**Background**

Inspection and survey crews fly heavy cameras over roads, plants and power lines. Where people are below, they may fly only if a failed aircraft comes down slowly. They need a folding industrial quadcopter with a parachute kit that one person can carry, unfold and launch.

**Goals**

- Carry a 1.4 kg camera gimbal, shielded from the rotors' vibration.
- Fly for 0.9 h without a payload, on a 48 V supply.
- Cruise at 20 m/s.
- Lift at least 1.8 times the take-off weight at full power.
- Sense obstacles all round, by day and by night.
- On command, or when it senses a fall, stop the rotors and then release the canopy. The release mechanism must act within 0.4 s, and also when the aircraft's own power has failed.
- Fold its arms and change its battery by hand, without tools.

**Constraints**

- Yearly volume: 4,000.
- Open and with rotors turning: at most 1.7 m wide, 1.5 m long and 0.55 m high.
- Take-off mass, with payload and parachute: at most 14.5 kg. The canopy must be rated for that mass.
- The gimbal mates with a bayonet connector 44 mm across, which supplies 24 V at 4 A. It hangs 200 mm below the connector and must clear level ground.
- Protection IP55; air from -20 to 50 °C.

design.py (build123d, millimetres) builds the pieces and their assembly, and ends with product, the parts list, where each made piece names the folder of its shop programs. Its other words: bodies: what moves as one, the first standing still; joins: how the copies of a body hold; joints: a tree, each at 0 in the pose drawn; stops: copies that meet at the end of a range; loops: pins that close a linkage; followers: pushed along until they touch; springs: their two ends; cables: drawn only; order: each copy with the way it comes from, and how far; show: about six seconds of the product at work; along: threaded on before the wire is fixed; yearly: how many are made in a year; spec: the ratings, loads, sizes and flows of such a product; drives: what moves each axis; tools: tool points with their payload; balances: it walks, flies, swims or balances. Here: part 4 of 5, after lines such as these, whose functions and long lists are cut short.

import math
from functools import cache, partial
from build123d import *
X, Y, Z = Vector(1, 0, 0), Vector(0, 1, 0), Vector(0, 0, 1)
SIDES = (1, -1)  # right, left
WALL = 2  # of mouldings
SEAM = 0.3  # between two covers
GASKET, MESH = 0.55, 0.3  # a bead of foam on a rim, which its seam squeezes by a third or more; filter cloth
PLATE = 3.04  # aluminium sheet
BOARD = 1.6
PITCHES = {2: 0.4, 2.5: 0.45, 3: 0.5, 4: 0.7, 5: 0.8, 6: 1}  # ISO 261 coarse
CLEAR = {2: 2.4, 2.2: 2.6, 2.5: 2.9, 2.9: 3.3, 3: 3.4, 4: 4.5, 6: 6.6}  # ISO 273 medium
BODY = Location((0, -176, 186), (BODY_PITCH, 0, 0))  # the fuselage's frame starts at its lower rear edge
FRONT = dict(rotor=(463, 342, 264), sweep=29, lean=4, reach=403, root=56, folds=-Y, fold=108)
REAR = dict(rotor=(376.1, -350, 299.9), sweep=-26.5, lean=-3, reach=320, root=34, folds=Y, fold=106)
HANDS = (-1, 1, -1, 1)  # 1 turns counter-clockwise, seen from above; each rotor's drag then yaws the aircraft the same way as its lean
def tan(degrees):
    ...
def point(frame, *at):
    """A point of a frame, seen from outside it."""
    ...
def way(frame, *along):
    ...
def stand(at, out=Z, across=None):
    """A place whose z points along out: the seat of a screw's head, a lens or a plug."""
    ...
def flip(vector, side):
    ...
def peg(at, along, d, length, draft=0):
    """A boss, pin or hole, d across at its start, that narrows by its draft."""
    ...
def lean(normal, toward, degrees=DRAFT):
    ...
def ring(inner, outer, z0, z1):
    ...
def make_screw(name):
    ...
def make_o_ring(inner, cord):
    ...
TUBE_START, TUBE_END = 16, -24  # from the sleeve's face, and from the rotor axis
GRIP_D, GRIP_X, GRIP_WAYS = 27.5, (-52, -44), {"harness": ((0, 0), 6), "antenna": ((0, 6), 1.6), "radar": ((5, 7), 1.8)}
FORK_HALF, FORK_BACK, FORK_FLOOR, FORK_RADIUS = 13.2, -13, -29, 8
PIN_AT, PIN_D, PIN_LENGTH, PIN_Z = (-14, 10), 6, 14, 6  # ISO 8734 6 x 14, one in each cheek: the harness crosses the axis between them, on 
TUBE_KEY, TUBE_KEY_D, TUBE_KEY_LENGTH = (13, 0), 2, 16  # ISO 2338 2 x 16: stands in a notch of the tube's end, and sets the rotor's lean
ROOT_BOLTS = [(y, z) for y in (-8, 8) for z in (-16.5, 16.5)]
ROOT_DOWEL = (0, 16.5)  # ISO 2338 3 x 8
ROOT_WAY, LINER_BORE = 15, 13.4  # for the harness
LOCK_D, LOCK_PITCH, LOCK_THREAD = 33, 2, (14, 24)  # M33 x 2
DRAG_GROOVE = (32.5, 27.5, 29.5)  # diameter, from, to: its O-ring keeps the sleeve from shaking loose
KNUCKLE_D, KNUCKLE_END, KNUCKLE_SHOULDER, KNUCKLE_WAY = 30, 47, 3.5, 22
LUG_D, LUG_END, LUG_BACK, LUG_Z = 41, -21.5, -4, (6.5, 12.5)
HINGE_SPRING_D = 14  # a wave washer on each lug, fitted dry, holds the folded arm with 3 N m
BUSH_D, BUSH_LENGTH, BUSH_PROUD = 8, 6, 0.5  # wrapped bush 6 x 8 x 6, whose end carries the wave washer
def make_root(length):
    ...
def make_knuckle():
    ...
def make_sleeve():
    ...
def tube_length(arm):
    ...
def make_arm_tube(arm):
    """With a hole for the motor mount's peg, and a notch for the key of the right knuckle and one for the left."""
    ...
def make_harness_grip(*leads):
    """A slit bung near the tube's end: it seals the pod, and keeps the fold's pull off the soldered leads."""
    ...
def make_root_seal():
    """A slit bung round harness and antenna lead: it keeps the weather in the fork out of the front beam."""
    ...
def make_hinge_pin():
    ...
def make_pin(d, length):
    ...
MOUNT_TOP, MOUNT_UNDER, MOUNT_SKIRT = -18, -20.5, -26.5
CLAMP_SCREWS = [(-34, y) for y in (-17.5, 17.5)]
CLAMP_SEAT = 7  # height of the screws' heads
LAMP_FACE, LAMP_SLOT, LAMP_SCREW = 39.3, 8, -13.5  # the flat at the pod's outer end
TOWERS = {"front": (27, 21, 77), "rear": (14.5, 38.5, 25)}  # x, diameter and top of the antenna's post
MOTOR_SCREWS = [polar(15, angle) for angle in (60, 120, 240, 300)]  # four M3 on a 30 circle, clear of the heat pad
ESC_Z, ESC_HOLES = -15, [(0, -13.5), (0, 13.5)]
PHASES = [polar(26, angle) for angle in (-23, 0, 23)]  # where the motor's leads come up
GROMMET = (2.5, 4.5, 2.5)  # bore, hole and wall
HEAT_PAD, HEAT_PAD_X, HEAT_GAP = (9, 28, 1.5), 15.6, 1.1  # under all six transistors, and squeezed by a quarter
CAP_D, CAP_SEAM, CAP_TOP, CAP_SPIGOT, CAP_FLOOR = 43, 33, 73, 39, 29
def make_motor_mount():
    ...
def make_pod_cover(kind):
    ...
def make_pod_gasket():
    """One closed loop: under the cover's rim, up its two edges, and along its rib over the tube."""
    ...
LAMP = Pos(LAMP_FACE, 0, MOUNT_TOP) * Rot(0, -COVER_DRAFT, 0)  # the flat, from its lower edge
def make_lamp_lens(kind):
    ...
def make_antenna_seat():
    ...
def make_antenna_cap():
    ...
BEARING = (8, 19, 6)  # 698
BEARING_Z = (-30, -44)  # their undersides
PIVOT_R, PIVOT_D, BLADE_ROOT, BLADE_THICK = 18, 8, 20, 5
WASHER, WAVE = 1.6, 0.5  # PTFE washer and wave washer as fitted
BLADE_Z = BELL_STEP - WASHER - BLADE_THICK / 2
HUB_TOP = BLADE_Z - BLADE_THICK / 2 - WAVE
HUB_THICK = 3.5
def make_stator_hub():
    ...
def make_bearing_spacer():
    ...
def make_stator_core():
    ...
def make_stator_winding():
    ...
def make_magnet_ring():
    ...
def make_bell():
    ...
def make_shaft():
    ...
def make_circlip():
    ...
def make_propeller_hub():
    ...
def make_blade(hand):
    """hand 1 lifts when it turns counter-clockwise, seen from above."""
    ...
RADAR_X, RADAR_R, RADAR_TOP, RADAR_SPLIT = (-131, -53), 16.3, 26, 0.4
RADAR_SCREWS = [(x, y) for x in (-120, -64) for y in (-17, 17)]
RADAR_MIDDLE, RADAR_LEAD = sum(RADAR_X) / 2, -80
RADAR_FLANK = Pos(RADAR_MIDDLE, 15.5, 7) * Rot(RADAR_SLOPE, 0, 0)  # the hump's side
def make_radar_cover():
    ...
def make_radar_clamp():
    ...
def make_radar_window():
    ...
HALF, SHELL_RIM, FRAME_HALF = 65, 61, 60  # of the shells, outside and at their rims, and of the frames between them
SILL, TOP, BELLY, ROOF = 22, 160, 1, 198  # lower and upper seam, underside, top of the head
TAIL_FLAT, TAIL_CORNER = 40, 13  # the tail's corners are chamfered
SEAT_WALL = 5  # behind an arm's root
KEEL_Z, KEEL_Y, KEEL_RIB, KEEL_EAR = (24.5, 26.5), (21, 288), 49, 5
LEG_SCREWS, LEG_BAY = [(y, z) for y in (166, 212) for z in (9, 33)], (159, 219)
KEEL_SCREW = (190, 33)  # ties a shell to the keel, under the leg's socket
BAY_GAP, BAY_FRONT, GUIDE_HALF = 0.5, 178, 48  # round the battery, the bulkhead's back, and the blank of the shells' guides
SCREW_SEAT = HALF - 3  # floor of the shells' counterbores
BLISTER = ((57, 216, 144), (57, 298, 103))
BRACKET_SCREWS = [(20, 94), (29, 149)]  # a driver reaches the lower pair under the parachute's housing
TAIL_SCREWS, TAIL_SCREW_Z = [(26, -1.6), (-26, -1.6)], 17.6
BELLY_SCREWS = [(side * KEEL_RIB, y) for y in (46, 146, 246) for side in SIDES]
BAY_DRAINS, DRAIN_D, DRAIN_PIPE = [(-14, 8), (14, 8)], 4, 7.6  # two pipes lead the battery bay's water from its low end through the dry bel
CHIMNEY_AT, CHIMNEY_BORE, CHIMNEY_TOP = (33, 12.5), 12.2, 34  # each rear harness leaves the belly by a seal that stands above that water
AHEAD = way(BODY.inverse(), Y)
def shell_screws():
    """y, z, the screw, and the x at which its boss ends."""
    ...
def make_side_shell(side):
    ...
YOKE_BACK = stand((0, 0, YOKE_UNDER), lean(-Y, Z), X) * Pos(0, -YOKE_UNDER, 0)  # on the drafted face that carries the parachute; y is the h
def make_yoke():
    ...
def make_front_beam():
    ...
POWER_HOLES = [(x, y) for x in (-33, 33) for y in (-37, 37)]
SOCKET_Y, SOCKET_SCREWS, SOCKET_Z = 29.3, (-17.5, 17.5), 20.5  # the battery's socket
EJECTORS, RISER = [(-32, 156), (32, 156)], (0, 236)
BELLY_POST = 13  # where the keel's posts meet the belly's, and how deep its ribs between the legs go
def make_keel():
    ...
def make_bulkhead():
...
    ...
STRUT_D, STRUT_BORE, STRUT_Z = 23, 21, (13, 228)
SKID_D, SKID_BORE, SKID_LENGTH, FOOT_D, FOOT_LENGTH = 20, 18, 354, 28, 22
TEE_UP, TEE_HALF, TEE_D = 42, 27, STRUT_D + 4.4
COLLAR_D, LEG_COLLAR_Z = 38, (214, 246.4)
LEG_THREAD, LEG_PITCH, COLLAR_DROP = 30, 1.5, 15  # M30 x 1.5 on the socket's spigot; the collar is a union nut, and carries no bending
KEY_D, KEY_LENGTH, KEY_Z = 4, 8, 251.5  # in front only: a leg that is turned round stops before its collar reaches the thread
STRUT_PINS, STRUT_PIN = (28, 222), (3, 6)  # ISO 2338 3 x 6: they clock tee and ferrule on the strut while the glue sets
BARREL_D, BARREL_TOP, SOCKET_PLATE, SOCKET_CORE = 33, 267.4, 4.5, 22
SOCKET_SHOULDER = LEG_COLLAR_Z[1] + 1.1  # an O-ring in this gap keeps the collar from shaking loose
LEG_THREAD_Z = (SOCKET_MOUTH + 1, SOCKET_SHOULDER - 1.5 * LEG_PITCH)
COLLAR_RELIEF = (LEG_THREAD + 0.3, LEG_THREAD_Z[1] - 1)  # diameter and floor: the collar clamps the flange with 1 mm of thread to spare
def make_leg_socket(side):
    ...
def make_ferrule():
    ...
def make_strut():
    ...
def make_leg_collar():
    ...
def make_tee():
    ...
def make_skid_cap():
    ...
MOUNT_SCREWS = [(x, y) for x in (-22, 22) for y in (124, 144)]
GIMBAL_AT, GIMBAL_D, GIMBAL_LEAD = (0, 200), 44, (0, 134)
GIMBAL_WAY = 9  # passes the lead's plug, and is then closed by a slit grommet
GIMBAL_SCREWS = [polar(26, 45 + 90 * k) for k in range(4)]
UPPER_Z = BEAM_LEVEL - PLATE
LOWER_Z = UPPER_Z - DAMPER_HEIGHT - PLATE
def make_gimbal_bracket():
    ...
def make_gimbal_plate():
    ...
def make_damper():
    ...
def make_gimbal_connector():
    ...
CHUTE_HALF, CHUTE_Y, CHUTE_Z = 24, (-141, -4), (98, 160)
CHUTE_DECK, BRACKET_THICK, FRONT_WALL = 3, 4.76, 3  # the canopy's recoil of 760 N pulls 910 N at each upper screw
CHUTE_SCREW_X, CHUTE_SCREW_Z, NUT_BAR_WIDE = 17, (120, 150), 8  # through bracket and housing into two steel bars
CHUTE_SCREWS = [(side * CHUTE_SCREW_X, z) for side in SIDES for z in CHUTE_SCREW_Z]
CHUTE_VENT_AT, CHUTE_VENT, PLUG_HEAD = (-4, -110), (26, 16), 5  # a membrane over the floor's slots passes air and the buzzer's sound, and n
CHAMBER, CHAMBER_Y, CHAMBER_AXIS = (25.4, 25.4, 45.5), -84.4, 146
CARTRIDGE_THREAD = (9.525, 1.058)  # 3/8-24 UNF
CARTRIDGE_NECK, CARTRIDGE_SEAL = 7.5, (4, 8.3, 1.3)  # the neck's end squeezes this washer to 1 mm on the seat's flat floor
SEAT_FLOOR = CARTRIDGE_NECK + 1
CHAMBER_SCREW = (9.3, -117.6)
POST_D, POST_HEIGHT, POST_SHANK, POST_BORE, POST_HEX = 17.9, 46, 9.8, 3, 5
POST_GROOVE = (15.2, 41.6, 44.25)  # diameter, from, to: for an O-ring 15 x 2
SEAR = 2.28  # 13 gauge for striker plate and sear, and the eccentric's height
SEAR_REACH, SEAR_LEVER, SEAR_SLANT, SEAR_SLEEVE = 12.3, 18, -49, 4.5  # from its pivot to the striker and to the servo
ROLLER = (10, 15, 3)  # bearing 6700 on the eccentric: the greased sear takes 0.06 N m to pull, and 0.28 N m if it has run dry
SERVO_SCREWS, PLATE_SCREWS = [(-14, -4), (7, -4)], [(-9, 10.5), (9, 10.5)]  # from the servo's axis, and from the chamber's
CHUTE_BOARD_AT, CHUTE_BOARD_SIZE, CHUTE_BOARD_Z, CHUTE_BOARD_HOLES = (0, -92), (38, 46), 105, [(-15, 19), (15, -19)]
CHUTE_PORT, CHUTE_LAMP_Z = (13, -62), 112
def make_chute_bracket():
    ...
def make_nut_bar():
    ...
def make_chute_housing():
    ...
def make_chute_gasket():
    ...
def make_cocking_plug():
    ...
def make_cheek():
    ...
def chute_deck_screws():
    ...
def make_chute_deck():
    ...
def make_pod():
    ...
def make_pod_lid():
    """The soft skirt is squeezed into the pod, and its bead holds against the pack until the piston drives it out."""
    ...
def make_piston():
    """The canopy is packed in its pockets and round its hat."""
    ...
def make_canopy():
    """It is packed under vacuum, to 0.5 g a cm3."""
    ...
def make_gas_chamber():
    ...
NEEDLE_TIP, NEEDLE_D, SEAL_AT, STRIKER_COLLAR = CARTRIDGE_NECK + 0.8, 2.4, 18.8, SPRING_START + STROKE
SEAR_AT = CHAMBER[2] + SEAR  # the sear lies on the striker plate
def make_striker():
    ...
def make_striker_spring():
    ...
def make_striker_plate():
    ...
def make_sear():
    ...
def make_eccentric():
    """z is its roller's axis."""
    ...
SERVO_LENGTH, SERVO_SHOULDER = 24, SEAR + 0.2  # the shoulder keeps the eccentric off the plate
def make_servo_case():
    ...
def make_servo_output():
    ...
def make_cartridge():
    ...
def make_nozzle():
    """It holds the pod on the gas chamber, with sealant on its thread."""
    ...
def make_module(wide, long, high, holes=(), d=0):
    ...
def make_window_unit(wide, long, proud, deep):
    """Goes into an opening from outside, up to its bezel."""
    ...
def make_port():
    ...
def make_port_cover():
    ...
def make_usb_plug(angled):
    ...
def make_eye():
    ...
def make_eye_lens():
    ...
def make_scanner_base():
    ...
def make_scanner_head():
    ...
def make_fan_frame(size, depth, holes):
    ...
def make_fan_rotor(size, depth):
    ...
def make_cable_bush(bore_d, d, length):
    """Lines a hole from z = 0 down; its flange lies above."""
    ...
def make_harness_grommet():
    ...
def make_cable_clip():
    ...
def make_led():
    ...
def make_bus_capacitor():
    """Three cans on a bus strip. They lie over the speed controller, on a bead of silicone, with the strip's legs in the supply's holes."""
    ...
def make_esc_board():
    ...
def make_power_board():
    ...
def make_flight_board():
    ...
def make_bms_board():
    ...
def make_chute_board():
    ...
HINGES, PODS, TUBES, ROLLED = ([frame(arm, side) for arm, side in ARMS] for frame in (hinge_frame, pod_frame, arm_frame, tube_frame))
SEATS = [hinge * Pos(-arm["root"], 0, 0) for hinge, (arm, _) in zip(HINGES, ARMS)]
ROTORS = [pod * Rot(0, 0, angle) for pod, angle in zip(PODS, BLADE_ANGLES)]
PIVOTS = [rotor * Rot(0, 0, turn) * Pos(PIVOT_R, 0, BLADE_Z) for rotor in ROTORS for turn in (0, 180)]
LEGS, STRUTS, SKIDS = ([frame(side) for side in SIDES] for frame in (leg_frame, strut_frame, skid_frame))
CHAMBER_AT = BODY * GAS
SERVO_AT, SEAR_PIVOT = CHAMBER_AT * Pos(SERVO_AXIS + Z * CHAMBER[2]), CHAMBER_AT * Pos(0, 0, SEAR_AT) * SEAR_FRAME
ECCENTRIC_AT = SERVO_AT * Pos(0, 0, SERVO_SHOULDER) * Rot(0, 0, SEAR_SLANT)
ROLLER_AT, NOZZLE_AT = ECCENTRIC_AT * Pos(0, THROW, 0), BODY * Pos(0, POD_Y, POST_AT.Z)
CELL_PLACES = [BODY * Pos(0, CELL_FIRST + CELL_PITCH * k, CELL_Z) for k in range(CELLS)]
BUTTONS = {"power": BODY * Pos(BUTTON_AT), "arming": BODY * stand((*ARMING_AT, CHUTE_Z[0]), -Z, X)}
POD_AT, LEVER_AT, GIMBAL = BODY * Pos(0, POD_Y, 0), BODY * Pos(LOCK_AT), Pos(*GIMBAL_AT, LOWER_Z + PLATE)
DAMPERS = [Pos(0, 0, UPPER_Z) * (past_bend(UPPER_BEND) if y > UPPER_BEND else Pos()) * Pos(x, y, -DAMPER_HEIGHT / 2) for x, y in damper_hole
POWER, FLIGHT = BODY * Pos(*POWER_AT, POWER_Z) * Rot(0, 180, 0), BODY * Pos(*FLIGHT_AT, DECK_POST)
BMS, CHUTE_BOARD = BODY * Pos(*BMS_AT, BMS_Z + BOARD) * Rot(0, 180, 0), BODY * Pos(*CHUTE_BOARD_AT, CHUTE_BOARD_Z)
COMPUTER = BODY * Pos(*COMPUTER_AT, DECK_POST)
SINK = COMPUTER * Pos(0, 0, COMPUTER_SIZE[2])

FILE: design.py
FAN, INTAKE = SINK * Pos(0, 0, SINK_HEIGHT), BODY * stand((0, INTAKE_Y - INTAKE_DEPTH, INTAKE_Z), Y, X)
KIT = BODY * YOKE_BACK
EYES = [BODY * stand(flip(at, side), flip(out, side)) for at, out in (LOW_EYE, *HIGH_EYES, NOSE_EYE) for side in SIDES] + [BODY * stand(*PILOT_CAMERA)]
SOCKETS = [*(BODY * stand((*at, BELLY), -Z, X) for at in PORTS), BODY * Pos(*KIT_PORT, ROOF), BODY * stand((*CHUTE_PORT, CHUTE_Z[0]), -Z, Y)]
MODULES = {"Radio module": (34, 242, 20, 50, 9), "Cut-off module": (-34, 242, 20, 40, 12)}  # on the keel: x, y and size


CONVERTER_Y, CONVERTER_SIZE = 189, (33, 23, 9)  # under the keel, which cools it
FILTER = BODY * stand((0, intake_wall(INTAKE_Z), INTAKE_Z), -AHEAD, X)  # behind the nose's slots
SIDE_FILTERS = [BODY * stand((side * (HALF - WALL), *BLISTER[0][1:]), -X * side, Vector(BLISTER[1]) - Vector(BLISTER[0])) for side in SIDES]
OUTLET_FILTER = BODY * stand((0, BAY_FRONT, 99), -Y, X)  # over the bulkhead's slots
TAIL_GASKETS = [BODY * stand((side * (HALF - WALL - SEAM), TAIL_CORNER, (SILL + GASKET + KEEL_Z[1]) / 2), Y, X) for side in SIDES]
ROOT_SEALS = [hinge * Pos(FORK_FLOOR, 0, 0) * Rot(90 - 90 * side, 0, 0) for hinge, side in zip(HINGES, SIDES)]
CLIPS = [BODY * stand((25, 0, 54), -Y, X), BODY * Pos(57, 100, TOP)]  # hold the kit lead away from the propellers


def belly_unit(name):
    return [BODY * stand((*BELLY_UNITS[name][:2], BELLY), -Z, X)]


def shell_screw_places(d):
    return [BODY * stand((side * SCREW_SEAT, y, z), X * side) for side in SIDES for y, z, size, _ in shell_screws() if size == d]


SCREWS = {  # name: (standard part, places); all that go into metal are set with medium thread locker
    "Root bolt": ("ISO4762 M4x12", [seat * stand((-SEAT_WALL, y, z), -X) for seat in SEATS for y, z in ROOT_BOLTS]),
    "Clamp screw": ("ISO4762 M3x12", [pod * Pos(x, y, CLAMP_SEAT) for pod in PODS for x, y in CLAMP_SCREWS]),
    "Motor screw": ("ISO7380 M3x8", [pod * Pos(at + Z * MOUNT_TOP) for pod in PODS for at in MOTOR_SCREWS]),
    "Controller screw": ("ISO7380 M2.5x6", [pod * Pos(*at, ESC_Z + BOARD) for pod in PODS for at in ESC_HOLES]),
    "Lamp screw": ("ISO7380 M2.5x8", [pod * stand(point(LAMP, 1.2, 0, LAMP_SCREW - MOUNT_TOP), X) for pod in PODS]),
    "Blade screw": ("ISO7380 M4x16", [pivot * stand((0, 0, HUB_TOP - HUB_THICK - BLADE_Z), -Z) for pivot in PIVOTS]),
    "Radar screw": ("TAPPING 2.2x9.5", [tube * stand((x, y, -3 - RADAR_SPLIT), -Z) for tube in TUBES[:2] for x, y in RADAR_SCREWS]),
    "Frame screw": ("ISO7380 M3x10", shell_screw_places(3)),
    "Keel screw": ("ISO7380 M3x10", [BODY * stand((side * SCREW_SEAT, *KEEL_SCREW), X * side) for side in SIDES]),
    "Shell screw": ("TAPPING 2.9x9.5", shell_screw_places(2.9)),
    "Cover screw": ("TAPPING 2.2x6.5", shell_screw_places(2.2)),
    "Belly screw": ("ISO7380 M3x8", [BODY * stand((*at, BELLY_POST - WALL), -Z) for at in BELLY_SCREWS]),
    "Tail screw": ("TAPPING 2.2x9.5", [BODY * stand((*at, TAIL_SCREW_Z), -Z) for at in TAIL_SCREWS]),
    "Power board screw": ("ISO7380 M3x6", [POWER * Pos(*at, BOARD) for at in POWER_HOLES]),
    "Socket screw": ("ISO7380 M3x8", [BODY * stand((x, SOCKET_Y, SOCKET_Z - 2.5), -Z) for x in SOCKET_SCREWS]),
    "Flight board screw": ("TAPPING 2.2x6.5", [FLIGHT * Pos(*at, BOARD) for at in FLIGHT_HOLES]),
    "Sink screw": ("TAPPING 2.2x16", [SINK * Pos(*at, SINK_BASE) for at in COMPUTER_HOLES]),
    "Fan screw": ("ISO4762 M3x16", [FAN * Pos(*at, FAN_DEPTH) for at in FAN_HOLES]),
    "Intake screw": ("TAPPING 2.9x22", [INTAKE * stand((*at, 0), -Z) for at in INTAKE_HOLES]),
    "Scanner screw": ("ISO7380 M3x6", [SCANNER * stand(at - Z * WALL, -Z) for at in SCANNER_SCREWS]),
    "Lock screw": ("ISO7380 M3x8", [LEVER_AT * Pos(at) for at in LOCK_SCREWS]),
    "Battery board screw": ("TAPPING 2.2x6.5", [BMS * stand((*at, 0), -Z) for at in BMS_HOLES]),
    "Plug screw": ("TAPPING 2.2x9.5", [BODY * stand((x, SOCKET_Y, KEEL_Z[1] + PLUG_SEAT), -Z) for x in PLUG_SCREWS]),
    "Strap screw": ("TAPPING 2.9x13", [BODY * Pos(at + Z * (STRAP_SLEEVE[1] + STRAP_WASHER[2])) for at in strap_seats()]),
    "Leg screw": ("ISO7380 M4x12", [BODY * stand((side * (HALF + SOCKET_PLATE), y, z), X * side) for side in SIDES for y, z in LEG_SCREWS[::2]]),
    "Long leg screw": ("ISO7380 M4x16", [BODY * stand((side * (HALF + SOCKET_PLATE), y, z), X * side) for side in SIDES for y, z in LEG_SCREWS[1::2]]),
    "Bracket screw": ("ISO7380 M3x8", [stand((x, y, UPPER_Z), -Z) for x, y in MOUNT_SCREWS]),
    "Connector screw": ("ISO7380 M2.5x5", [GIMBAL * Pos(at + Z * 2) for at in GIMBAL_SCREWS]),
    "Kit screw": ("ISO7380 M3x12", [KIT * Pos(side * x, z, BRACKET_THICK) for side in SIDES for x, z in BRACKET_SCREWS]),
    "Housing screw": ("ISO10642 M3x12", [KIT * stand((*at, 0.1), -Z) for at in CHUTE_SCREWS]),
    "Deck screw": ("TAPPING 2.2x9.5", [BODY * Pos(x, y, CHUTE_Z[1] + CHUTE_DECK) for x, y in chute_deck_screws()]),
    "Chamber screw": ("ISO7380 M3x8", [BODY * Pos(*CHAMBER_SCREW, CHUTE_Z[1] + CHUTE_DECK)]),
    "Plate screw": ("ISO7380 M3x6", [CHAMBER_AT * Pos(*at, SEAR_AT) for at in PLATE_SCREWS]),
    "Servo screw": ("ISO10642 M2x6", [SERVO_AT * Pos(*at, SEAR - 0.1) for at in SERVO_SCREWS]),
    "Sear screw": ("ISO7380 M3x10", [SEAR_PIVOT * Pos(0, 0, 2.5)]),
    "Eccentric screw": ("ISO4762 M2x4", [ECCENTRIC_AT * Pos(0, 0, SEAR + 0.3)]),
    "Parachute board screw": ("TAPPING 2.2x6.5", [CHUTE_BOARD * Pos(*at, BOARD) for at in CHUTE_BOARD_HOLES]),
}


def each(piece, places):
    return [place * piece for place in places]


def screws(name):
    return each(make_screw(SCREWS[name][0]), SCREWS[name][1])


if __name__ == "__main__":
    bearing_places = [pod * Pos(0, 0, z) for pod in PODS for z in BEARING_Z]
    assembly = Compound(children=[
        BODY * make_keel(),  # Keel-1
        BODY * make_side_shell(1),  # Right shell-1
        BODY * make_side_shell(-1),  # Left shell-1
        BODY * make_yoke(),  # Rear yoke-1
        BODY * make_front_beam(),  # Front beam-1
        BODY * make_bulkhead(),  # Bulkhead-1
        BODY * make_deck(),  # Avionics deck-1
        BODY * make_tail_panel(),  # Tail panel-1
        BODY * make_belly(),  # Belly cover-1
        BODY * make_head(),  # Head cover-1
        BODY * make_nose(),  # Nose cover-1
        POWER * make_power_board(),  # Power board-1
        FLIGHT * make_flight_board(),  # Flight controller-1
        BODY * Pos(0, 212, DECK_Z[0] - 3) * make_module(26, 20, 3),  # Isolator pad-1
        BODY * Pos(0, 212, DECK_Z[0] - 15) * make_module(26, 20, 12),  # Inertial module-1
        COMPUTER * make_module(*COMPUTER_SIZE, COMPUTER_HOLES, CLEAR[2.2]),  # Vision computer-1
        SINK * make_heat_sink(),  # Heat sink-1
        FAN * make_fan_frame(FAN_SIZE, FAN_DEPTH, FAN_HOLES),  # Fan frame-1
        FAN * make_fan_rotor(FAN_SIZE, FAN_DEPTH),  # Fan rotor-1
        INTAKE * make_fan_frame(INTAKE_SIZE, INTAKE_DEPTH, INTAKE_HOLES),  # Intake fan frame-1
        INTAKE * make_fan_rotor(INTAKE_SIZE, INTAKE_DEPTH),  # Intake fan rotor-1
        BODY * Pos(*MODULES["Radio module"][:2], KEEL_Z[1]) * make_module(*MODULES["Radio module"][2:]),  # Radio module-1
        BODY * Pos(*MODULES["Cut-off module"][:2], KEEL_Z[1]) * make_module(*MODULES["Cut-off module"][2:]),  # Cut-off module-1
        BODY * Pos(0, CONVERTER_Y, KEEL_Z[0] - CONVERTER_SIZE[2]) * make_module(*CONVERTER_SIZE),  # Payload converter-1
        FILTER * make_intake_filter(),  # Intake filter-1
        *each(make_side_filter(), SIDE_FILTERS),  # Side filter
        OUTLET_FILTER * make_module(84, 78, MESH),  # Outlet filter-1
        BODY * make_head_gasket(),  # Head gasket-1
        BODY * make_belly_gasket(),  # Belly gasket-1
        BODY * make_bulkhead_gasket(),  # Bulkhead gasket-1
        BODY * make_nose_gasket(),  # Nose gasket-1
        BODY * make_keel_gasket(),  # Keel gasket-1
        BODY * make_beam_gasket(),  # Beam gasket-1
        *each(make_sill_gasket(), [BODY * Pos(side * (HALF - WALL / 2), 0, 0) for side in SIDES]),  # Sill gasket
        *each(make_tail_gasket(), TAIL_GASKETS),  # Tail gasket
        *each(ring(DRAIN_D, DRAIN_PIPE, 0, GASKET), [BODY * Pos(*at, KEEL_Z[0] - SEAM) for at in BAY_DRAINS]),  # Drain gasket
        *each(make_harness_grommet(), [BODY * Pos(flip((*CHIMNEY_AT, CHIMNEY_TOP), side)) for side in SIDES]),  # Harness grommet
        *each(make_cable_clip(), CLIPS),  # Cable clip
        *each(make_eye(), EYES),  # Camera
        *each(make_eye_lens(), EYES),  # Camera lens
        SCANNER * make_scanner_base(),  # Scanner base-1
        SCANNER * make_scanner_head(),  # Scanner dome-1
        *each(make_window_unit(*BELLY_UNITS["radar"][2:], 3.5, 6), belly_unit("radar")),  # Belly radar
        *each(make_window_unit(*BELLY_UNITS["lamp"][2:], 1.5, 6), belly_unit("lamp")),  # Landing lamp
        *each(make_window_unit(*BELLY_UNITS["ranger"][2:], 1.5, 6), belly_unit("ranger")),  # Range finder
        *each(make_port(), SOCKETS),  # Port
        *each(make_port_cover(), [at * Pos(0, 0, 0.8) for at in SOCKETS[:2]]),  # Port cover
        BODY * Pos(0, SOCKET_Y, KEEL_Z[1]) * make_battery_socket(),  # Battery socket-1
        BODY * Pos(0, SOCKET_Y, KEEL_Z[1]) * make_socket_seal(),  # Socket seal-1
        *each(make_ejector(), [BODY * Pos(*at, KEEL_Z[1]) for at in EJECTORS]),  # Ejector
        LEVER_AT * Pos(0, 0, -WALL - LOCK_BASE) * make_lock_base(),  # Lock base-1
        LEVER_AT * make_lock_lever(),  # Lock lever-1
        LEVER_AT * Pos(0, 0, LEVER_FLOOR) * ring(5.3, 10, 0, WAVE),  # Lock spring-1
        LEVER_AT * Pos(0, 0, -WALL) * make_shoulder_screw(),  # Lock pivot-1
        LEVER_AT * Pos(DETENT_AT) * make_detent_body(),  # Detent plunger-1
        LEVER_AT * Pos(DETENT_AT) * make_detent_ball(),  # Detent ball-1
        BUTTONS["power"] * make_switch_body(),  # Power switch-1
        BUTTONS["power"] * make_switch_button(),  # Power button-1
        *each(make_switch_nut(), BUTTONS.values()),  # Switch nut
        BODY * make_battery_case(),  # Battery case-1
        BODY * make_battery_lid(),  # Battery lid-1
        BODY * make_battery_strap(),  # Battery handle-1
        *each(ring(STRAP_WASHER[0], STRAP_SLEEVE[0], 0, STRAP_SLEEVE[1]), [BODY * Pos(at) for at in strap_seats()]),  # Strap sleeve
        *each(ring(*STRAP_WASHER[:2], 0, STRAP_WASHER[2]), [BODY * Pos(at + Z * STRAP_SLEEVE[1]) for at in strap_seats()]),  # Strap washer
        BODY * lid_at(*KEY_AT) * make_module(*KEY_SIZE),  # Pack key-1
        BODY * make_board_carrier(),  # Board carrier-1
        BODY * Pos(*FUSE_AT, CARRIER_Z) * make_module(*FUSE_SIZE),  # Pack fuse-1
        BODY * lid_at(*VENT_AT, WALL + 0.3) * peg((0, 0, 0), Z, 10, 0.3),  # Pack vent-1
        BODY * make_end_plate(),  # End plate-1
        *each(make_cell(), CELL_PLACES),  # Cell
        *each(make_cell_pad(), [cell * stand((0, CELL_SIZE[1] / 2, CELL_SIZE[2] / 2), Y, X) for cell in CELL_PLACES]),  # Cell pad
        *each(make_module(8, 5, 1), [CELL_PLACES[k] * Pos(0, 0, CELL_SIZE[2]) for k in WATCHED_CELLS]),  # Cell thermistor
        BMS * make_bms_board(),  # Battery board-1
        BODY * Pos(0, SOCKET_Y, KEEL_Z[1]) * make_battery_plug(),  # Battery plug-1
        *each(make_root(FRONT["root"]), HINGES[:2]),  # Front arm root
        *each(make_root(REAR["root"]), HINGES[2:]),  # Rear arm root
        *each(make_pin(3, 8), [seat * stand((-3, *ROOT_DOWEL), X) for seat in SEATS]),  # Root dowel
        *each(make_cable_bush(LINER_BORE, ROOT_WAY, SEAT_WALL + FRONT["root"] + FORK_FLOOR), [seat * stand((-SEAT_WALL, 0, 0), -X) for seat in SEATS[:2]]),  # Front harness bush
        *each(make_cable_bush(LINER_BORE, ROOT_WAY, SEAT_WALL + REAR["root"] + FORK_FLOOR), [seat * stand((-SEAT_WALL, 0, 0), -X) for seat in SEATS[2:]]),  # Rear harness bush
        *each(make_root_seal(), ROOT_SEALS),  # Root seal
        *each(make_cable_bush(*GROMMET), [pod * Pos(at + Z * MOUNT_TOP) for pod in PODS for at in PHASES]),  # Grommet
        stand((*GIMBAL_LEAD, UPPER_Z), -Z) * make_cable_bush(3, GIMBAL_WAY, GROMMET[2] + PLATE),  # Long grommet-1
        *each(make_hinge_pin(), [hinge * stand((*PIN_AT, end * PIN_Z), Z * end) for hinge in HINGES for end in SIDES]),  # Hinge pin
        *each(make_knuckle(), HINGES),  # Knuckle
        *each(ring(PIN_D, BUSH_D, 0, BUSH_LENGTH), [hinge * stand((*PIN_AT, end * (LUG_Z[0] + BUSH_PROUD)), Z * end) for hinge in HINGES for end in SIDES]),  # Hinge bush
        *each(ring(BUSH_D, HINGE_SPRING_D, 0, FORK_HALF - LUG_Z[1]), [hinge * Pos(*PIN_AT, z) for hinge in HINGES for z in (LUG_Z[1], -FORK_HALF)]),  # Hinge spring
        *each(make_pin(TUBE_KEY_D, TUBE_KEY_LENGTH), [hinge * stand((KNUCKLE_SHOULDER, *TUBE_KEY), X) for hinge in HINGES]),  # Tube key
        *each(make_cable_bush(KNUCKLE_WAY - 1.6, KNUCKLE_WAY, TUBE_START - KNUCKLE_SHOULDER), [hinge * stand((TUBE_START, 0, 0), X) for hinge in HINGES]),  # Knuckle bush
        *each(make_sleeve(), [hinge * Rot(0, 90, 0) for hinge in HINGES]),  # Lock sleeve
        *each(make_o_ring(29.5, 1.5), [hinge * stand((sum(DRAG_GROOVE[1:]) / 2, 0, 0), X) for hinge in HINGES]),  # Sleeve ring
        *each(make_arm_tube(FRONT), ROLLED[:2]),  # Front arm tube
        *each(make_arm_tube(REAR), ROLLED[2:]),  # Rear arm tube
        *each(make_harness_grip(*GRIP_WAYS), ROLLED[:2]),  # Harness grip
        *each(make_harness_grip("harness"), ROLLED[2:]),  # Rear harness grip
        *each(make_motor_mount(), PODS),  # Motor mount
        *each(make_pod_cover("front"), PODS[:2]),  # Front pod cover
        *each(make_pod_cover("rear"), PODS[2:]),  # Rear pod cover
        *each(make_pod_gasket(), PODS),  # Pod gasket
        *each(make_lamp_lens("front"), [pod * LAMP for pod in PODS[:2]]),  # Front lamp lens
        *each(make_lamp_lens("rear"), [pod * LAMP for pod in PODS[2:]]),  # Rear lamp lens
        *each(make_module(*HEAT_PAD), [pod * Pos(HEAT_PAD_X, 0, ESC_Z - HEAT_GAP) for pod in PODS]),  # Thermal pad
        *each(make_esc_board(), [pod * Pos(0, 0, ESC_Z) for pod in PODS]),  # Speed controller
        *each(make_bus_capacitor(), [pod * Pos(0, 0, ESC_Z + BOARD) for pod in PODS]),  # Bus capacitor
        *each(make_pin(9, 52), [pod * Pos(TOWERS["front"][0], 0, TOWERS["front"][2] - WALL - 52) for pod in PODS[:2]]),  # Link antenna
        *each(make_antenna_seat(), [pod * Pos(TOWERS["rear"][0], 0, 0) for pod in PODS[2:]]),  # Antenna seat
        *each(make_pin(34, 40), [pod * Pos(TOWERS["rear"][0], 0, CAP_FLOOR) for pod in PODS[2:]]),  # Satellite antenna
        *each(make_antenna_cap(), [pod * Pos(TOWERS["rear"][0], 0, 0) for pod in PODS[2:]]),  # Antenna cap
        *each(make_radar_cover(), TUBES[:2]),  # Radar cover
        *each(make_radar_clamp(), [tube * Rot(180, 0, 0) for tube in TUBES[:2]]),  # Radar clamp
        *each(make_radar_window(), [tube * turn * RADAR_FLANK for tube in TUBES[:2] for turn in (Pos(), Pos(2 * RADAR_MIDDLE, 0, 0) * Rot(0, 0, 180))]),  # Radar window

        *each(make_module(42, 16, 7), [tube * Pos(RADAR_MIDDLE, 0, RADAR_TOP - WALL - 7) for tube in TUBES[:2]]),  # Arm radar
        *each(make_stator_hub(), PODS),  # Stator hub
        *each(ring(11.9, BEARING[1], 0, BEARING[2]), bearing_places),  # Bearing outer ring
        *each(ring(BEARING[0], 11.5, 0, BEARING[2]), bearing_places),  # Bearing inner ring
        *each(make_bearing_spacer(), PODS),  # Bearing spacer
        *each(make_stator_core(), PODS),  # Stator core
        *each(make_stator_winding(), PODS),  # Stator winding
        *each(make_magnet_ring(), ROTORS),  # Magnet ring
        *each(make_bell(), ROTORS),  # Bell
        *each(make_shaft(), ROTORS),  # Motor shaft
        *each(make_circlip(), [rotor * Pos(0, 0, BEARING_Z[0] + BEARING[2] + 0.05) for rotor in ROTORS]),  # Shaft circlip
        *each(make_propeller_hub(), ROTORS),  # Propeller hub
        *each(ring(8.4, 16, 0, WASHER), [pivot * Pos(0, 0, BLADE_THICK / 2) for pivot in PIVOTS]),  # Blade washer
        *each(ring(8.4, 16, 0, WAVE), [pivot * Pos(0, 0, -BLADE_THICK / 2 - WAVE) for pivot in PIVOTS]),  # Blade spring
        *each(make_blade(1), [pivot for b, pivot in enumerate(PIVOTS) if HANDS[b // 2] > 0]),  # CCW blade
        *each(make_blade(-1), [pivot for b, pivot in enumerate(PIVOTS) if HANDS[b // 2] < 0]),  # CW blade
        LEGS[0] * make_leg_socket(1),  # Right leg socket-1
        LEGS[1] * make_leg_socket(-1),  # Left leg socket-1
        *each(make_pin(KEY_D, KEY_LENGTH), [strut * stand((0, BARREL_D / 2, KEY_Z), -Y) for strut in STRUTS]),  # Leg key
        *each(make_ferrule(), STRUTS),  # Ferrule
        *each(make_leg_collar(), LEGS),  # Leg collar
        *each(make_o_ring(29.5, 1.5), [leg * Pos(0, 0, (LEG_COLLAR_Z[1] + SOCKET_SHOULDER) / 2) for leg in LEGS]),  # Collar ring
        *each(make_strut(), STRUTS),  # Strut
        *each(make_pin(*STRUT_PIN), [strut * stand((d / 2 - 0.15, 0, z), -X) for strut in STRUTS for d, z in zip((TEE_D, STRUT_D), STRUT_PINS)]),  # Strut pin
        *each(make_tee(), SKIDS),  # Tee
        *each(ring(SKID_BORE, SKID_D, -SKID_LENGTH / 2, SKID_LENGTH / 2), SKIDS),  # Skid
        *each(make_skid_cap(), [skid * stand(end * SKID_LENGTH / 2, end) for skid in SKIDS for end in (Z, -Z)]),  # Skid cap
        Pos(0, 0, UPPER_Z) * make_gimbal_bracket(),  # Gimbal bracket-1
        Pos(0, 0, LOWER_Z) * make_gimbal_plate(),  # Gimbal plate-1
        *each(make_damper(), DAMPERS),  # Damper
        GIMBAL * make_gimbal_connector(),  # Gimbal connector-1
        KIT * make_chute_bracket(),  # Parachute bracket-1
        *each(make_nut_bar(), [KIT * Pos(side * CHUTE_SCREW_X, 0, BRACKET_THICK + FRONT_WALL) for side in SIDES]),  # Nut bar
        BODY * make_chute_housing(),  # Parachute housing-1
        BODY * make_chute_gasket(),  # Parachute gasket-1
        BODY * Pos(*CHUTE_VENT_AT, CHUTE_Z[0] + WALL) * make_module(*CHUTE_VENT, MESH),  # Parachute vent-1
        BODY * stand((0, CHUTE_Y[0] + 0.2, CHAMBER_AXIS), -Y) * make_cocking_plug(),  # Cocking plug-1
        *each(make_cheek(), [POD_AT, POD_AT * Rot(0, 0, 180)]),  # Parachute cheek
        BODY * make_chute_deck(),  # Parachute deck-1
        POD_AT * make_pod(),  # Pod-1
        POD_AT * make_pod_lid(),  # Pod lid-1
        POD_AT * make_canopy(),  # Canopy-1
        POD_AT * make_piston(),  # Piston-1
        NOZZLE_AT * Pos(0, 0, sum(POST_GROOVE[1:]) / 2) * make_o_ring(15, 2),  # Piston seal-1
        CHAMBER_AT * make_gas_chamber(),  # Gas chamber-1
        CHAMBER_AT * make_cartridge(),  # Cartridge-1
        CHAMBER_AT * ring(*CARTRIDGE_SEAL[:2], SEAT_FLOOR - CARTRIDGE_SEAL[2], SEAT_FLOOR),  # Cartridge seal-1
        NOZZLE_AT * make_nozzle(),  # Nozzle screw-1
        CHAMBER_AT * make_striker(),  # Striker-1
        CHAMBER_AT * Pos(0, 0, SEAL_AT) * make_o_ring(3.5, 1),  # Striker seal-1
        CHAMBER_AT * Pos(0, 0, STRIKER_COLLAR + 2) * make_striker_spring(),  # Striker spring-1
        CHAMBER_AT * Pos(0, 0, CHAMBER[2]) * make_striker_plate(),  # Striker plate-1
        SERVO_AT * make_servo_case(),  # Servo case-1
        SERVO_AT * Rot(0, 0, SEAR_SLANT) * make_servo_output(),  # Servo output-1
        ROLLER_AT * make_eccentric(),  # Eccentric-1
        ECCENTRIC_AT * Pos(0, 0, SEAR) * ring(2.2, 5, 0, 0.3),  # Eccentric washer-1
        ROLLER_AT * ring(ROLLER[0], 12.3, 0, ROLLER[2]),  # Roller inner ring-1
        ROLLER_AT * ring(12.7, ROLLER[1], 0, ROLLER[2]),  # Roller outer ring-1
        SEAR_PIVOT * make_sear(),  # Sear-1
        SEAR_PIVOT * ring(3.1, SEAR_SLEEVE, 0, 2.5),  # Sear sleeve-1
        CHUTE_BOARD * make_chute_board(),  # Parachute board-1
        BODY * stand((WALL - CHUTE_HALF + (CHUTE_Z[1] - 136) * tan(0.6), -62, 136), lean(X, Z, 0.6), Y) * make_module(52, 34, 6),  # Parachute cell-1
        BODY * stand((0, CHUTE_Y[0] + WALL + 1.55, CHUTE_LAMP_Z), -Y) * make_led(),  # Status lamp-1
        BUTTONS["arming"] * make_switch_body(),  # Arming switch-1
        BUTTONS["arming"] * make_switch_button(),  # Arming button-1
        SOCKETS[3] * Pos(0, 0, 0.8) * make_usb_plug(False),  # Straight plug-1
        SOCKETS[2] * Pos(0, 0, 0.8) * make_usb_plug(True),  # Angled plug-1
        *screws("Root bolt"),  # Root bolt
        *screws("Clamp screw"),  # Clamp screw
        *screws("Motor screw"),  # Motor screw
        *screws("Controller screw"),  # Controller screw
        *screws("Lamp screw"),  # Lamp screw
        *screws("Blade screw"),  # Blade screw
        *screws("Radar screw"),  # Radar screw
        *screws("Frame screw"),  # Frame screw
        *screws("Keel screw"),  # Keel screw
        *screws("Shell screw"),  # Shell screw
        *screws("Cover screw"),  # Cover screw
        *screws("Belly screw"),  # Belly screw
        *screws("Tail screw"),  # Tail screw
        *screws("Power board screw"),  # Power board screw
        *screws("Socket screw"),  # Socket screw
        *screws("Flight board screw"),  # Flight board screw
        *screws("Sink screw"),  # Sink screw
        *screws("Fan screw"),  # Fan screw
        *screws("Intake screw"),  # Intake screw
        *screws("Scanner screw"),  # Scanner screw
        *screws("Lock screw"),  # Lock screw
        *screws("Battery board screw"),  # Battery board screw
        *screws("Plug screw"),  # Plug screw
        *screws("Leg screw"),  # Leg screw
        *screws("Long leg screw"),  # Long leg screw
        *screws("Bracket screw"),  # Bracket screw
        *screws("Connector screw"),  # Connector screw
        *screws("Kit screw"),  # Kit screw
        *screws("Housing screw"),  # Housing screw
        *screws("Deck screw"),  # Deck screw
        *screws("Chamber screw"),  # Chamber screw
        *screws("Plate screw"),  # Plate screw
        *screws("Servo screw"),  # Servo screw
        *screws("Sear screw"),  # Sear screw
        *screws("Eccentric screw"),  # Eccentric screw
        *screws("Strap screw"),  # Strap screw
        *screws("Parachute board screw"),  # Parachute board screw
    ])


# ---------------------------------------------------------------- the product
GREY, DARK, BLACK, CARBON = "#54585c plastic", "#3c3f43 plastic", "#202123 plastic", "#2b2d30 plastic"
PAINT, ANODISED = "#45484c paint", "black anodised"
NYLON, BLEND, DIE_CAST = "PA6-GF30", "PC-ABS", "aluminium A380"
MADE = {  # name: material, finish
    "Keel": (DIE_CAST, PAINT),
    "Right shell": (NYLON, GREY),
    "Left shell": (NYLON, GREY),
    "Rear yoke": (DIE_CAST, PAINT),
    "Front beam": (DIE_CAST, PAINT),
    "Bulkhead": (NYLON, BLACK),
    "Avionics deck": (NYLON, BLACK),
    "Tail panel": (BLEND, DARK),
    "Belly cover": (BLEND, GREY),
    "Head cover": (BLEND, GREY),
    "Nose cover": (BLEND, GREY),
    "Power board": ("FR4", "green"),
    "Flight controller": ("FR4", "green"),
    "Battery board": ("FR4", "green"),
    "Speed controller": ("FR4", "green"),
    "Parachute board": ("FR4", "green"),
    "Heat sink": ("aluminium 6063-T6", ANODISED),
    "Port cover": ("silicone", "black rubber"),
    "Lock base": ("aluminium 5052-H32", ANODISED),
    "Lock lever": (NYLON, BLACK),
    "Battery case": ("PC-ABS V0", BLACK),
    "Battery lid": ("PC-ABS V0", GREY),
    "Front arm root": ("aluminium 6061-T6", PAINT),
    "Rear arm root": ("aluminium 6061-T6", PAINT),
    "Knuckle": ("aluminium 7075-T6", ANODISED),
    "Lock sleeve": (NYLON, DARK),
    "Motor mount": (DIE_CAST, PAINT),
    "Front pod cover": (NYLON, DARK),
    "Rear pod cover": (NYLON, DARK),
    "Front lamp lens": ("PC", "white plastic"),
    "Rear lamp lens": ("PC", "white plastic"),
    "Antenna seat": (BLEND, DARK),
    "Antenna cap": (BLEND, DARK),
    "Radar cover": (BLEND, DARK),
    "Radar clamp": (BLEND, DARK),
    "Radar window": ("PC", GREY),
    "Stator hub": ("aluminium 6061-T6", ANODISED),
    "Bearing spacer": ("aluminium 6061-T6", "aluminium"),
    "Bell": ("aluminium 6061-T6", ANODISED),
    "Motor shaft": ("stainless steel 420", "stainless steel"),
    "Propeller hub": (DIE_CAST, PAINT),
    "CCW blade": (NYLON, BLACK),
    "CW blade": (NYLON, BLACK),
    "Right leg socket": (DIE_CAST, PAINT),
    "Left leg socket": (DIE_CAST, PAINT),
    "Ferrule": ("aluminium 6061-T6", ANODISED),
    "Leg collar": (NYLON, DARK),
    "Tee": (NYLON, DARK),
    "Skid cap": ("rubber EPDM", "black rubber"),
    "Gimbal bracket": ("aluminium 5052-H32", ANODISED),
    "Gimbal plate": ("aluminium 5052-H32", ANODISED),
    "Parachute bracket": ("aluminium 6061-T6", ANODISED),
    "Parachute housing": (NYLON, BLACK),
    "Parachute cheek": (NYLON, GREY),
    "Parachute deck": (NYLON, GREY),
    "Pod": (BLEND, DARK),
    "Pod lid": ("TPU", "#3c3f43 rubber"),
    "Gas chamber": ("aluminium 6061-T6", ANODISED),
    "Striker": ("stainless steel 420", "stainless steel"),
    "Striker spring": ("spring steel", "blackened spring steel"),
    "Striker plate": ("stainless steel 304", "stainless steel"),
    "Sear": ("stainless steel 420", "stainless steel"),
    "Eccentric": ("phosphor bronze", "bronze"),
    "Nozzle screw": ("aluminium 7075-T6", ANODISED),
    "Piston": (NYLON, BLACK),
    "End plate": ("PC-ABS V0", BLACK),
    "Cell pad": ("foam", "black rubber"),
    "Board carrier": ("PC-ABS V0", BLACK),
    "Nut bar": ("stainless steel 304", "stainless steel"),
}
MOTOR_KIT = "frameless outrunner motor 7610, 110 KV, 48 V, 35 A peak, 24 slots and 28 poles"
SERVO, FAN_UNIT = "digital micro servo 3.7 V, metal gears, 0.45 N m, face mounting", "axial fan 50 x 50 x 10 with brushless motor, 12 V, 18 m3/h"
INTAKE_UNIT = "axial fan 60 x 60 x 15 with brushless motor, IP55, 12 V 3 W, 38 m3/h, 65 Pa"
BUTTON, ARMING_BUTTON = "sealed panel push button 12 mm, IP67 with its panel seal, momentary, gold contacts, flush", "sealed panel push button 12 mm, latching, flush, 2 A, black"
ROLLER_UNIT, DETENT_UNIT = "sealed ball bearing 6700, 10 x 15 x 3, greased for life", "spring plunger M5 x 12 with a 3 mm ball, 15 to 22 N, with a locking patch"
BEAD, CLOTH = "gasket bead 2 wide, foamed in place", "water-repellent filter mesh with a self-adhesive rim"
CAMERA, LIDAR = "sealed fisheye camera module 16 mm, 3.3 V 0.5 W", "sealed rotating laser scanner 60 mm, 12 V 6 W"
BOUGHT = {  # name: as sold, material, finish, grams
    "Isolator pad": ("silicone gel pad 26 x 20 x 3, self-adhesive", "silicone", "white rubber", 1.8),
    "Inertial module": ("twin inertial measuring unit, 5 V", "aluminium", "aluminium", 14),
    "Lock spring": ("wave spring washer 5.3 x 10, strip 0.15, 0.75 free, 35 N at 0.5", "stainless spring steel 301", "stainless steel", 0.07),
    "Hinge spring": ("wave spring washer 8 x 14, strip 0.6, 0.9 free, 630 N at 0.7", "stainless spring steel 301", "stainless steel", 0.5),
    "Blade spring": ("wave spring washer 8.4 x 16, strip 0.2, 1.0 free, 65 N at 0.5", "stainless spring steel 301", "stainless steel", 0.3),
    "Front harness bush": ("cable bush 15 x 13.4 x 32", "PA6", BLACK, 1.4),
    "Rear harness bush": ("cable bush 15 x 13.4 x 10", "PA6", BLACK, 0.5),
    "Knuckle bush": ("cable bush 22 x 20.4 x 12.5", "PA6", BLACK, 0.8),
    "Harness grip": ("slit multi-hole cable seal 27.5 x 8, for leads of 6, 1.8 and 1.6", "silicone", "black rubber", 4.4),
    "Rear harness grip": ("slit cable seal 27.5 x 8, for a lead of 6", "silicone", "black rubber", 4.4),
    "Root seal": ("slit multi-hole cable seal 14.5 x 8, for leads of 6 and 1.4", "silicone", "black rubber", 1.2),
    "Harness grommet": ("slit bell-mouthed grommet 6 x 12.8 x 9.5", "silicone", "black rubber", 1.1),
    "Grommet": ("grommet 2.5 x 4.5", "silicone", "black rubber", 0.05),
    "Long grommet": ("slit grommet 3 x 9 x 5.5", "silicone", "black rubber", 0.4),
    "Thermal pad": ("soft insulating thermal gap pad 9 x 28 x 1.5, 6 W/m K, self-adhesive", "silicone", "grey rubber", 1),
    "Vision computer": ("vision computer module 68 x 56, 12 V 15 W, with heat spreader", "aluminium", "aluminium", 55),
    "Fan frame": (FAN_UNIT, "pbt, glass-filled", BLACK, 13.9),
    "Fan rotor": (FAN_UNIT, "pbt, glass-filled", DARK, 9.6),
    "Intake fan frame": (INTAKE_UNIT, "pbt, glass-filled", BLACK, 22),
    "Intake fan rotor": (INTAKE_UNIT, "pbt, glass-filled", DARK, 15),
    "Radio module": ("video and control radio module, 12 V 5 W", "aluminium", "aluminium", 22),
    "Cut-off module": ("flight termination receiver 869 MHz, 5 V", "ABS", BLACK, 14),
    "Camera": (CAMERA, "aluminium", GREY, 4),
    "Camera lens": (CAMERA, "glass", "#08090c plastic", 0.5),
    "Scanner base": (LIDAR, "aluminium", PAINT, 60),
    "Scanner dome": (LIDAR, "PC", "#1a2433 plastic", 65),
    "Belly radar": ("sealed millimetre-wave radar 40 x 40, 5 V 2 W", "PBT", BLACK, 22),
    "Landing lamp": ("sealed LED lamp 12 V 3 W", "PC", "white plastic", 2),
    "Range finder": ("sealed infrared range finder, 5 V", "PC", "#08090c plastic", 2),
    "Port": ("sealed USB-C panel socket", "PBT", BLACK, 1.5),
    "Battery socket": ("keyed self-aligning blade battery connector 60 V 120 A with four signal pins, panel half", "PBT", BLACK, 12),
    "Battery plug": ("keyed self-aligning blade battery connector 60 V 120 A with four signal pins, pack half with screw flange", "PBT", BLACK, 9),
    "Socket seal": ("radial sleeve seal 26.6 x 6 x 5 of the blade battery connector", "silicone", "black rubber", 0.3),
    "Detent plunger": (DETENT_UNIT, "stainless steel 303", "stainless steel", 1.4),
    "Detent ball": (DETENT_UNIT, "stainless steel 420", "ground steel", 0.11),
    "Ejector": ("spring plunger M6 x 20, 6 to 19 N, pressed in", "mild steel", "blackened steel", 3),
    "Lock pivot": ("shoulder screw 5 x 6, M4, 12.9", "alloy steel 12.9", "blackened steel", 3.4),
    "Power switch": (BUTTON, "stainless steel 304", "stainless steel", 5),
    "Power button": (BUTTON, "stainless steel 304", "stainless steel", 0.8),
    "Switch nut": ("panel nut M12 x 0.75, 14 across flats", "nickel brass", "nickel", 1.1),
    "Payload converter": ("step-down converter module 36 to 75 V in, 24 V 4 A out, 33 x 23 x 9, with base plate", "aluminium", "aluminium", 21),
    "Intake filter": (f"{CLOTH}, 56 x 56", "polyester fabric", BLACK, 0.6),
    "Side filter": (f"{CLOTH}, 97 x 33", "polyester fabric", BLACK, 0.4),
    "Outlet filter": (f"{CLOTH}, 84 x 78", "polyester fabric", BLACK, 1.2),
    **{f"{name} gasket": (BEAD, "foam", "black rubber", grams) for name, grams in (("Head", 0.3), ("Belly", 0.2), ("Bulkhead", 0.2), ("Nose", 0.15), ("Keel", 0.3), ("Beam", 0.2), ("Sill", 0.03),
                                                                                   ("Tail", 0.01), ("Drain", 0.01), ("Pod", 0.1), ("Parachute", 0.15))},
    "Parachute vent": ("self-adhesive acoustic vent membrane 26 x 16, IP67", "polyester fabric", BLACK, 0.1),
    "Cocking plug": ("pull plug for a 2.9 hole, with a 5 mm flange", "silicone", "black rubber", 0.06),
    "Cable clip": ("self-adhesive clip for a 3 mm cable", "PA6", BLACK, 0.2),
    "Battery handle": ("flexible strap handle 18 x 144 with slotted ends, steel band in TPU", "TPU", "black rubber", 13),
    "Strap sleeve": ("spacer sleeve 3.2 x 4.5 x 3.3", "stainless steel 304", "stainless steel", 0.2),
    "Strap washer": ("large washer ISO 7093 M3, 3.2 x 9 x 0.8", "stainless steel 304", "blackened steel", 0.35),
    "Pack key": ("sealed self-adhesive membrane key 12 x 34 with four charge lamps", "PET", GREY, 0.5),
    "Cell thermistor": ("self-adhesive NTC thermistor 10k, 8 x 5 x 1", "polyimide", BLACK, 0.06),
    "Pack fuse": ("strip fuse 125 A 58 V, 41 x 12", "PA6", BLACK, 9),
    "Pack vent": ("self-adhesive vent membrane 10 mm", "polyester fabric", "white plastic", 0.03),
    "Bus capacitor": ("bank of three hybrid polymer capacitors 150 uF 63 V, 10 x 16, each for 3.5 A of ripple at 125 C, on a bus strip", "aluminium", BLACK, 7.5),
    "Hinge pin": ("hardened dowel pin 6 m6 x 14, steel, ISO 8734", "hardened steel, 60 HRC", "ground steel", 3.08),
    "Sear sleeve": ("hardened spacer sleeve 3.1 x 4.5 x 2.5", "hardened steel", "ground steel", 0.16),
    "Cell": ("lithium-ion pouch cell 3.7 V 23 Ah, 5C in bursts, 9.5 x 90 x 136, with solder tabs", "cell in aluminium foil", "aluminium", 320),
    "Hinge bush": ("wrapped composite bush 6 x 8 x 6", "steel strip with bronze and PTFE lining", "tin-plated steel", 1),
    "Front arm tube": (f"carbon fibre tube 28 x 25.5 x {tube_length(FRONT)}, drilled and notched", "carbon fibre", CARBON, 59),
    "Rear arm tube": (f"carbon fibre tube 28 x 25.5 x {tube_length(REAR)}, drilled and notched", "carbon fibre", CARBON, 47),
    "Strut": ("carbon fibre tube 23 x 21 x 215, with two pin holes in line", "carbon fibre", CARBON, 23),
    "Skid": ("carbon fibre tube 20 x 18 x 354", "carbon fibre", CARBON, 33),
    "Link antenna": ("dual-band sleeve antenna 9 x 52", "PC", BLACK, 4),
    "Satellite antenna": ("GNSS RTK receiver with built-in helical antenna, 34 x 40, 5 V 0.6 W, serial output", "PC", "white plastic", 26),
    "Arm radar": ("millimetre-wave radar module 42 x 16, 5 V 1.5 W", "PBT", BLACK, 9),
    "Stator core": (MOTOR_KIT, "electrical steel on an aluminium carrier", "steel", 118),
    "Stator winding": (MOTOR_KIT, "copper", "copper", 72),
    "Magnet ring": (MOTOR_KIT, "steel and neodymium", "#303743 paint", 82),
    "Shaft circlip": ("shaft circlip DIN 471 8 x 0.8, groove 7.6 x 0.9", "spring steel", "blackened spring steel", 0.24),
    "Blade washer": ("ptfe washer M8, 8.4 x 16 x 1.6", "PTFE", BLACK, 0.5),
    "Damper": ("gimbal damper ball 17 mm", "silicone", "black rubber", 2),
    "Gimbal connector": ("bayonet gimbal connector 44 mm, 24 V 4 A", "aluminium", ANODISED, 45),
    "Canopy": ("vacuum-packed parachute canopy with lines and riser, for 16 kg", "ripstop nylon fabric", "orange", 260),
    "Cartridge": ("CO2 cartridge 12 g, 60 bar, 18.6 x 83, 3/8-24 UNF", "steel", "zinc steel", 45),
    "Cartridge seal": ("flat sealing washer 4 x 8.3 x 1.3, for a 3/8-24 UNF cartridge", "rubber NBR", "black rubber", 0.07),
    "Roller inner ring": (ROLLER_UNIT, "stainless steel 440C", "ground steel", 0.7),
    "Roller outer ring": (ROLLER_UNIT, "stainless steel 440C", "ground steel", 0.9),
    "Arming switch": (ARMING_BUTTON, "aluminium", ANODISED, 3),
    "Arming button": (ARMING_BUTTON, "aluminium", ANODISED, 0.4),
    "Servo case": (SERVO, "aluminium", BLACK, 17),
    "Servo output": (SERVO, "steel", "steel", 1),
    "Parachute cell": ("rechargeable lithium pouch cell 603450, 3.7 V, 1.2 Ah, 6 x 34 x 52, with protection board and thermistor", "cell in aluminium foil", "aluminium", 21),
    "Straight plug": ("USB-C plug, straight, moulded on a 3 mm cable", "pvc", "#6c6e70 plastic", 3),
    "Angled plug": ("USB-C plug, angled, moulded on a 3 mm cable", "pvc", BLACK, 3),
}
STANDARD = {"Root dowel": "ISO2338 3x8", "Tube key": "ISO2338 2x16", "Leg key": "ISO2338 4x8", "Strut pin": "ISO2338 3x6", "Eccentric washer": "ISO7089 M2",
            "Striker seal": "ORING 3.5x1", "Piston seal": "ORING 15x2", "Sleeve ring": "ORING 29.5x1.5", "Collar ring": "ORING 29.5x1.5",
            "Bearing outer ring": "BEARING 698", "Bearing inner ring": "BEARING 698", "Status lamp": "LED 3", **{name: size for name, (size, _) in SCREWS.items()}}


def thread(d, start, end, male=False, pitch=None):
    return {"male": male, "d": d, "pitch": pitch or PITCHES[d], "from": tuple(Vector(start)), "to": tuple(Vector(end))}


pieces = {name: {"folder": name.lower().replace(" ", "_"), "material": material, "finish": finish} for name, (material, finish) in MADE.items()}
pieces |= {name: dict(zip(("bought", "material", "finish", "grams"), unit)) for name, unit in BOUGHT.items()}
pieces |= {name: {"bought": size} for name, size in STANDARD.items()}
pieces["Shaft circlip"]["flexible"] = True
pieces["Kit screw"]["finish"] = "stainless steel"
for name, threads in {
    "Knuckle": [thread(LOCK_D, X * LOCK_THREAD[0], X * LOCK_THREAD[1], True, LOCK_PITCH)], "Lock sleeve": [thread(LOCK_D, Z * LOCK_THREAD[0], Z * LOCK_THREAD[1], False, LOCK_PITCH)],
    "Leg collar": [thread(LEG_THREAD, Z * COLLAR_RELIEF[1], Z * LEG_THREAD_Z[0], False, LEG_PITCH)],
    **{f"{side} leg socket": [thread(LEG_THREAD, Z * LEG_THREAD_Z[0], Z * LEG_THREAD_Z[1], True, LEG_PITCH)] for side in ("Right", "Left")},
    "Ejector": [thread(6, -20.3 * Z, -0.3 * Z, True)], "Detent plunger": [thread(5, -12.15 * Z, -0.15 * Z, True)], "Lock pivot": [thread(4, -2 * Z, -8 * Z, True)],
    "Nozzle screw": [thread(6, -POST_SHANK * Z, -1.5 * Z, True)],
    "Cartridge": [thread(CARTRIDGE_THREAD[0], 0 * Z, (CARTRIDGE_NECK - 1.5) * Z, True, CARTRIDGE_THREAD[1])], "Scanner base": [thread(3, at, at + 6 * Z) for at in SCANNER_SCREWS],
    "Servo case": [thread(2, (*at, 0), (*at, -5)) for at in SERVO_SCREWS], "Servo output": [thread(2, (SERVO_SHOULDER + SEAR - 0.1) * Z, (SERVO_SHOULDER + SEAR - 5) * Z)],
    **{f"{name} switch": [thread(12, 0 * Z, -12 * Z, True, 0.75)] for name in ("Power", "Arming")}, "Switch nut": [thread(12, -WALL * Z, (-WALL - 3) * Z, False, 0.75)],
}.items():
    pieces[name]["threads"] = threads


def copies(name, k=0, per=1):
    """The k-th lot of a piece's copies."""
    return [f"{name}-{k * per + i + 1}" for i in range(per)]


def every(name):
    return copies(name, 0, len(SCREWS[name][1]))


def own(name, k):
    """Arm k's copy of a piece that differs front and rear."""
    return f"{'Front' if k < 2 else 'Rear'} {name}-{k % 2 + 1}"


def grip(k):
    return f"Harness grip-{k + 1}" if k < 2 else own("harness grip", k)


def blade(b):
    return f"{'CCW' if HANDS[b // 2] > 0 else 'CW'} blade-{b // 4 * 2 + b % 2 + 1}"


def put(names, frame=None, along=Z, travel=30):
    names = [names] if isinstance(names, str) else names
    return {"put": names} | ({"from": tuple(way(frame, along)), "travel": travel} if frame is not None else {})


def drive_in(name, k=0, per=None):
    """Screws in, along their own axes; those that point one way go in one step."""
    places, steps = SCREWS[name][1], {}
    for i in range(k * per, (k + 1) * per) if per else range(len(places)):
        steps.setdefault(tuple(round(v, 5) for v in way(places[i], Z)), []).append(f"{name}-{i + 1}")
    length = float(SCREWS[name][0].split("x")[-1])
    return [{"put": names, "from": out, "travel": length + 8} for out, names in steps.items()]


def group(name, *steps):
    return {"group": name, "steps": list(steps)}


def lots(k, counts):
    return [copy for name, per in counts.items() for copy in copies(name, k, per)]


def arm_bodies(k):
    fixed = {"Knuckle": 1, "Hinge bush": 2, "Hinge spring": 2, "Knuckle bush": 1, "Tube key": 1, "Motor mount": 1, "Grommet": 3, "Thermal pad": 1, "Speed controller": 1,
             "Bus capacitor": 1, "Pod gasket": 1, "Stator hub": 1, "Bearing outer ring": 2, "Bearing spacer": 1, "Stator core": 1, "Stator winding": 1, "Clamp screw": 2, "Motor screw": 4, "Controller screw": 2, "Lamp screw": 1}
    front = {"Link antenna": 1, "Radar cover": 1, "Radar clamp": 1, "Radar window": 2, "Arm radar": 1, "Radar screw": 4}
    rear = {"Antenna seat": 1, "Satellite antenna": 1, "Antenna cap": 1}
    turning = {"Bell": 1, "Magnet ring": 1, "Motor shaft": 1, "Shaft circlip": 1, "Bearing inner ring": 2, "Propeller hub": 1, "Blade screw": 2, "Blade washer": 2, "Blade spring": 2}
    return {f"arm {k + 1}": [own("arm tube", k), grip(k), own("pod cover", k), own("lamp lens", k), *lots(k, fixed), *lots(k % 2, front if k < 2 else rear)],
            f"sleeve {k + 1}": lots(k, {"Lock sleeve": 1, "Sleeve ring": 1}), f"rotor {k + 1}": lots(k, turning), **{f"blade {b + 1}": [blade(b)] for b in (2 * k, 2 * k + 1)}}
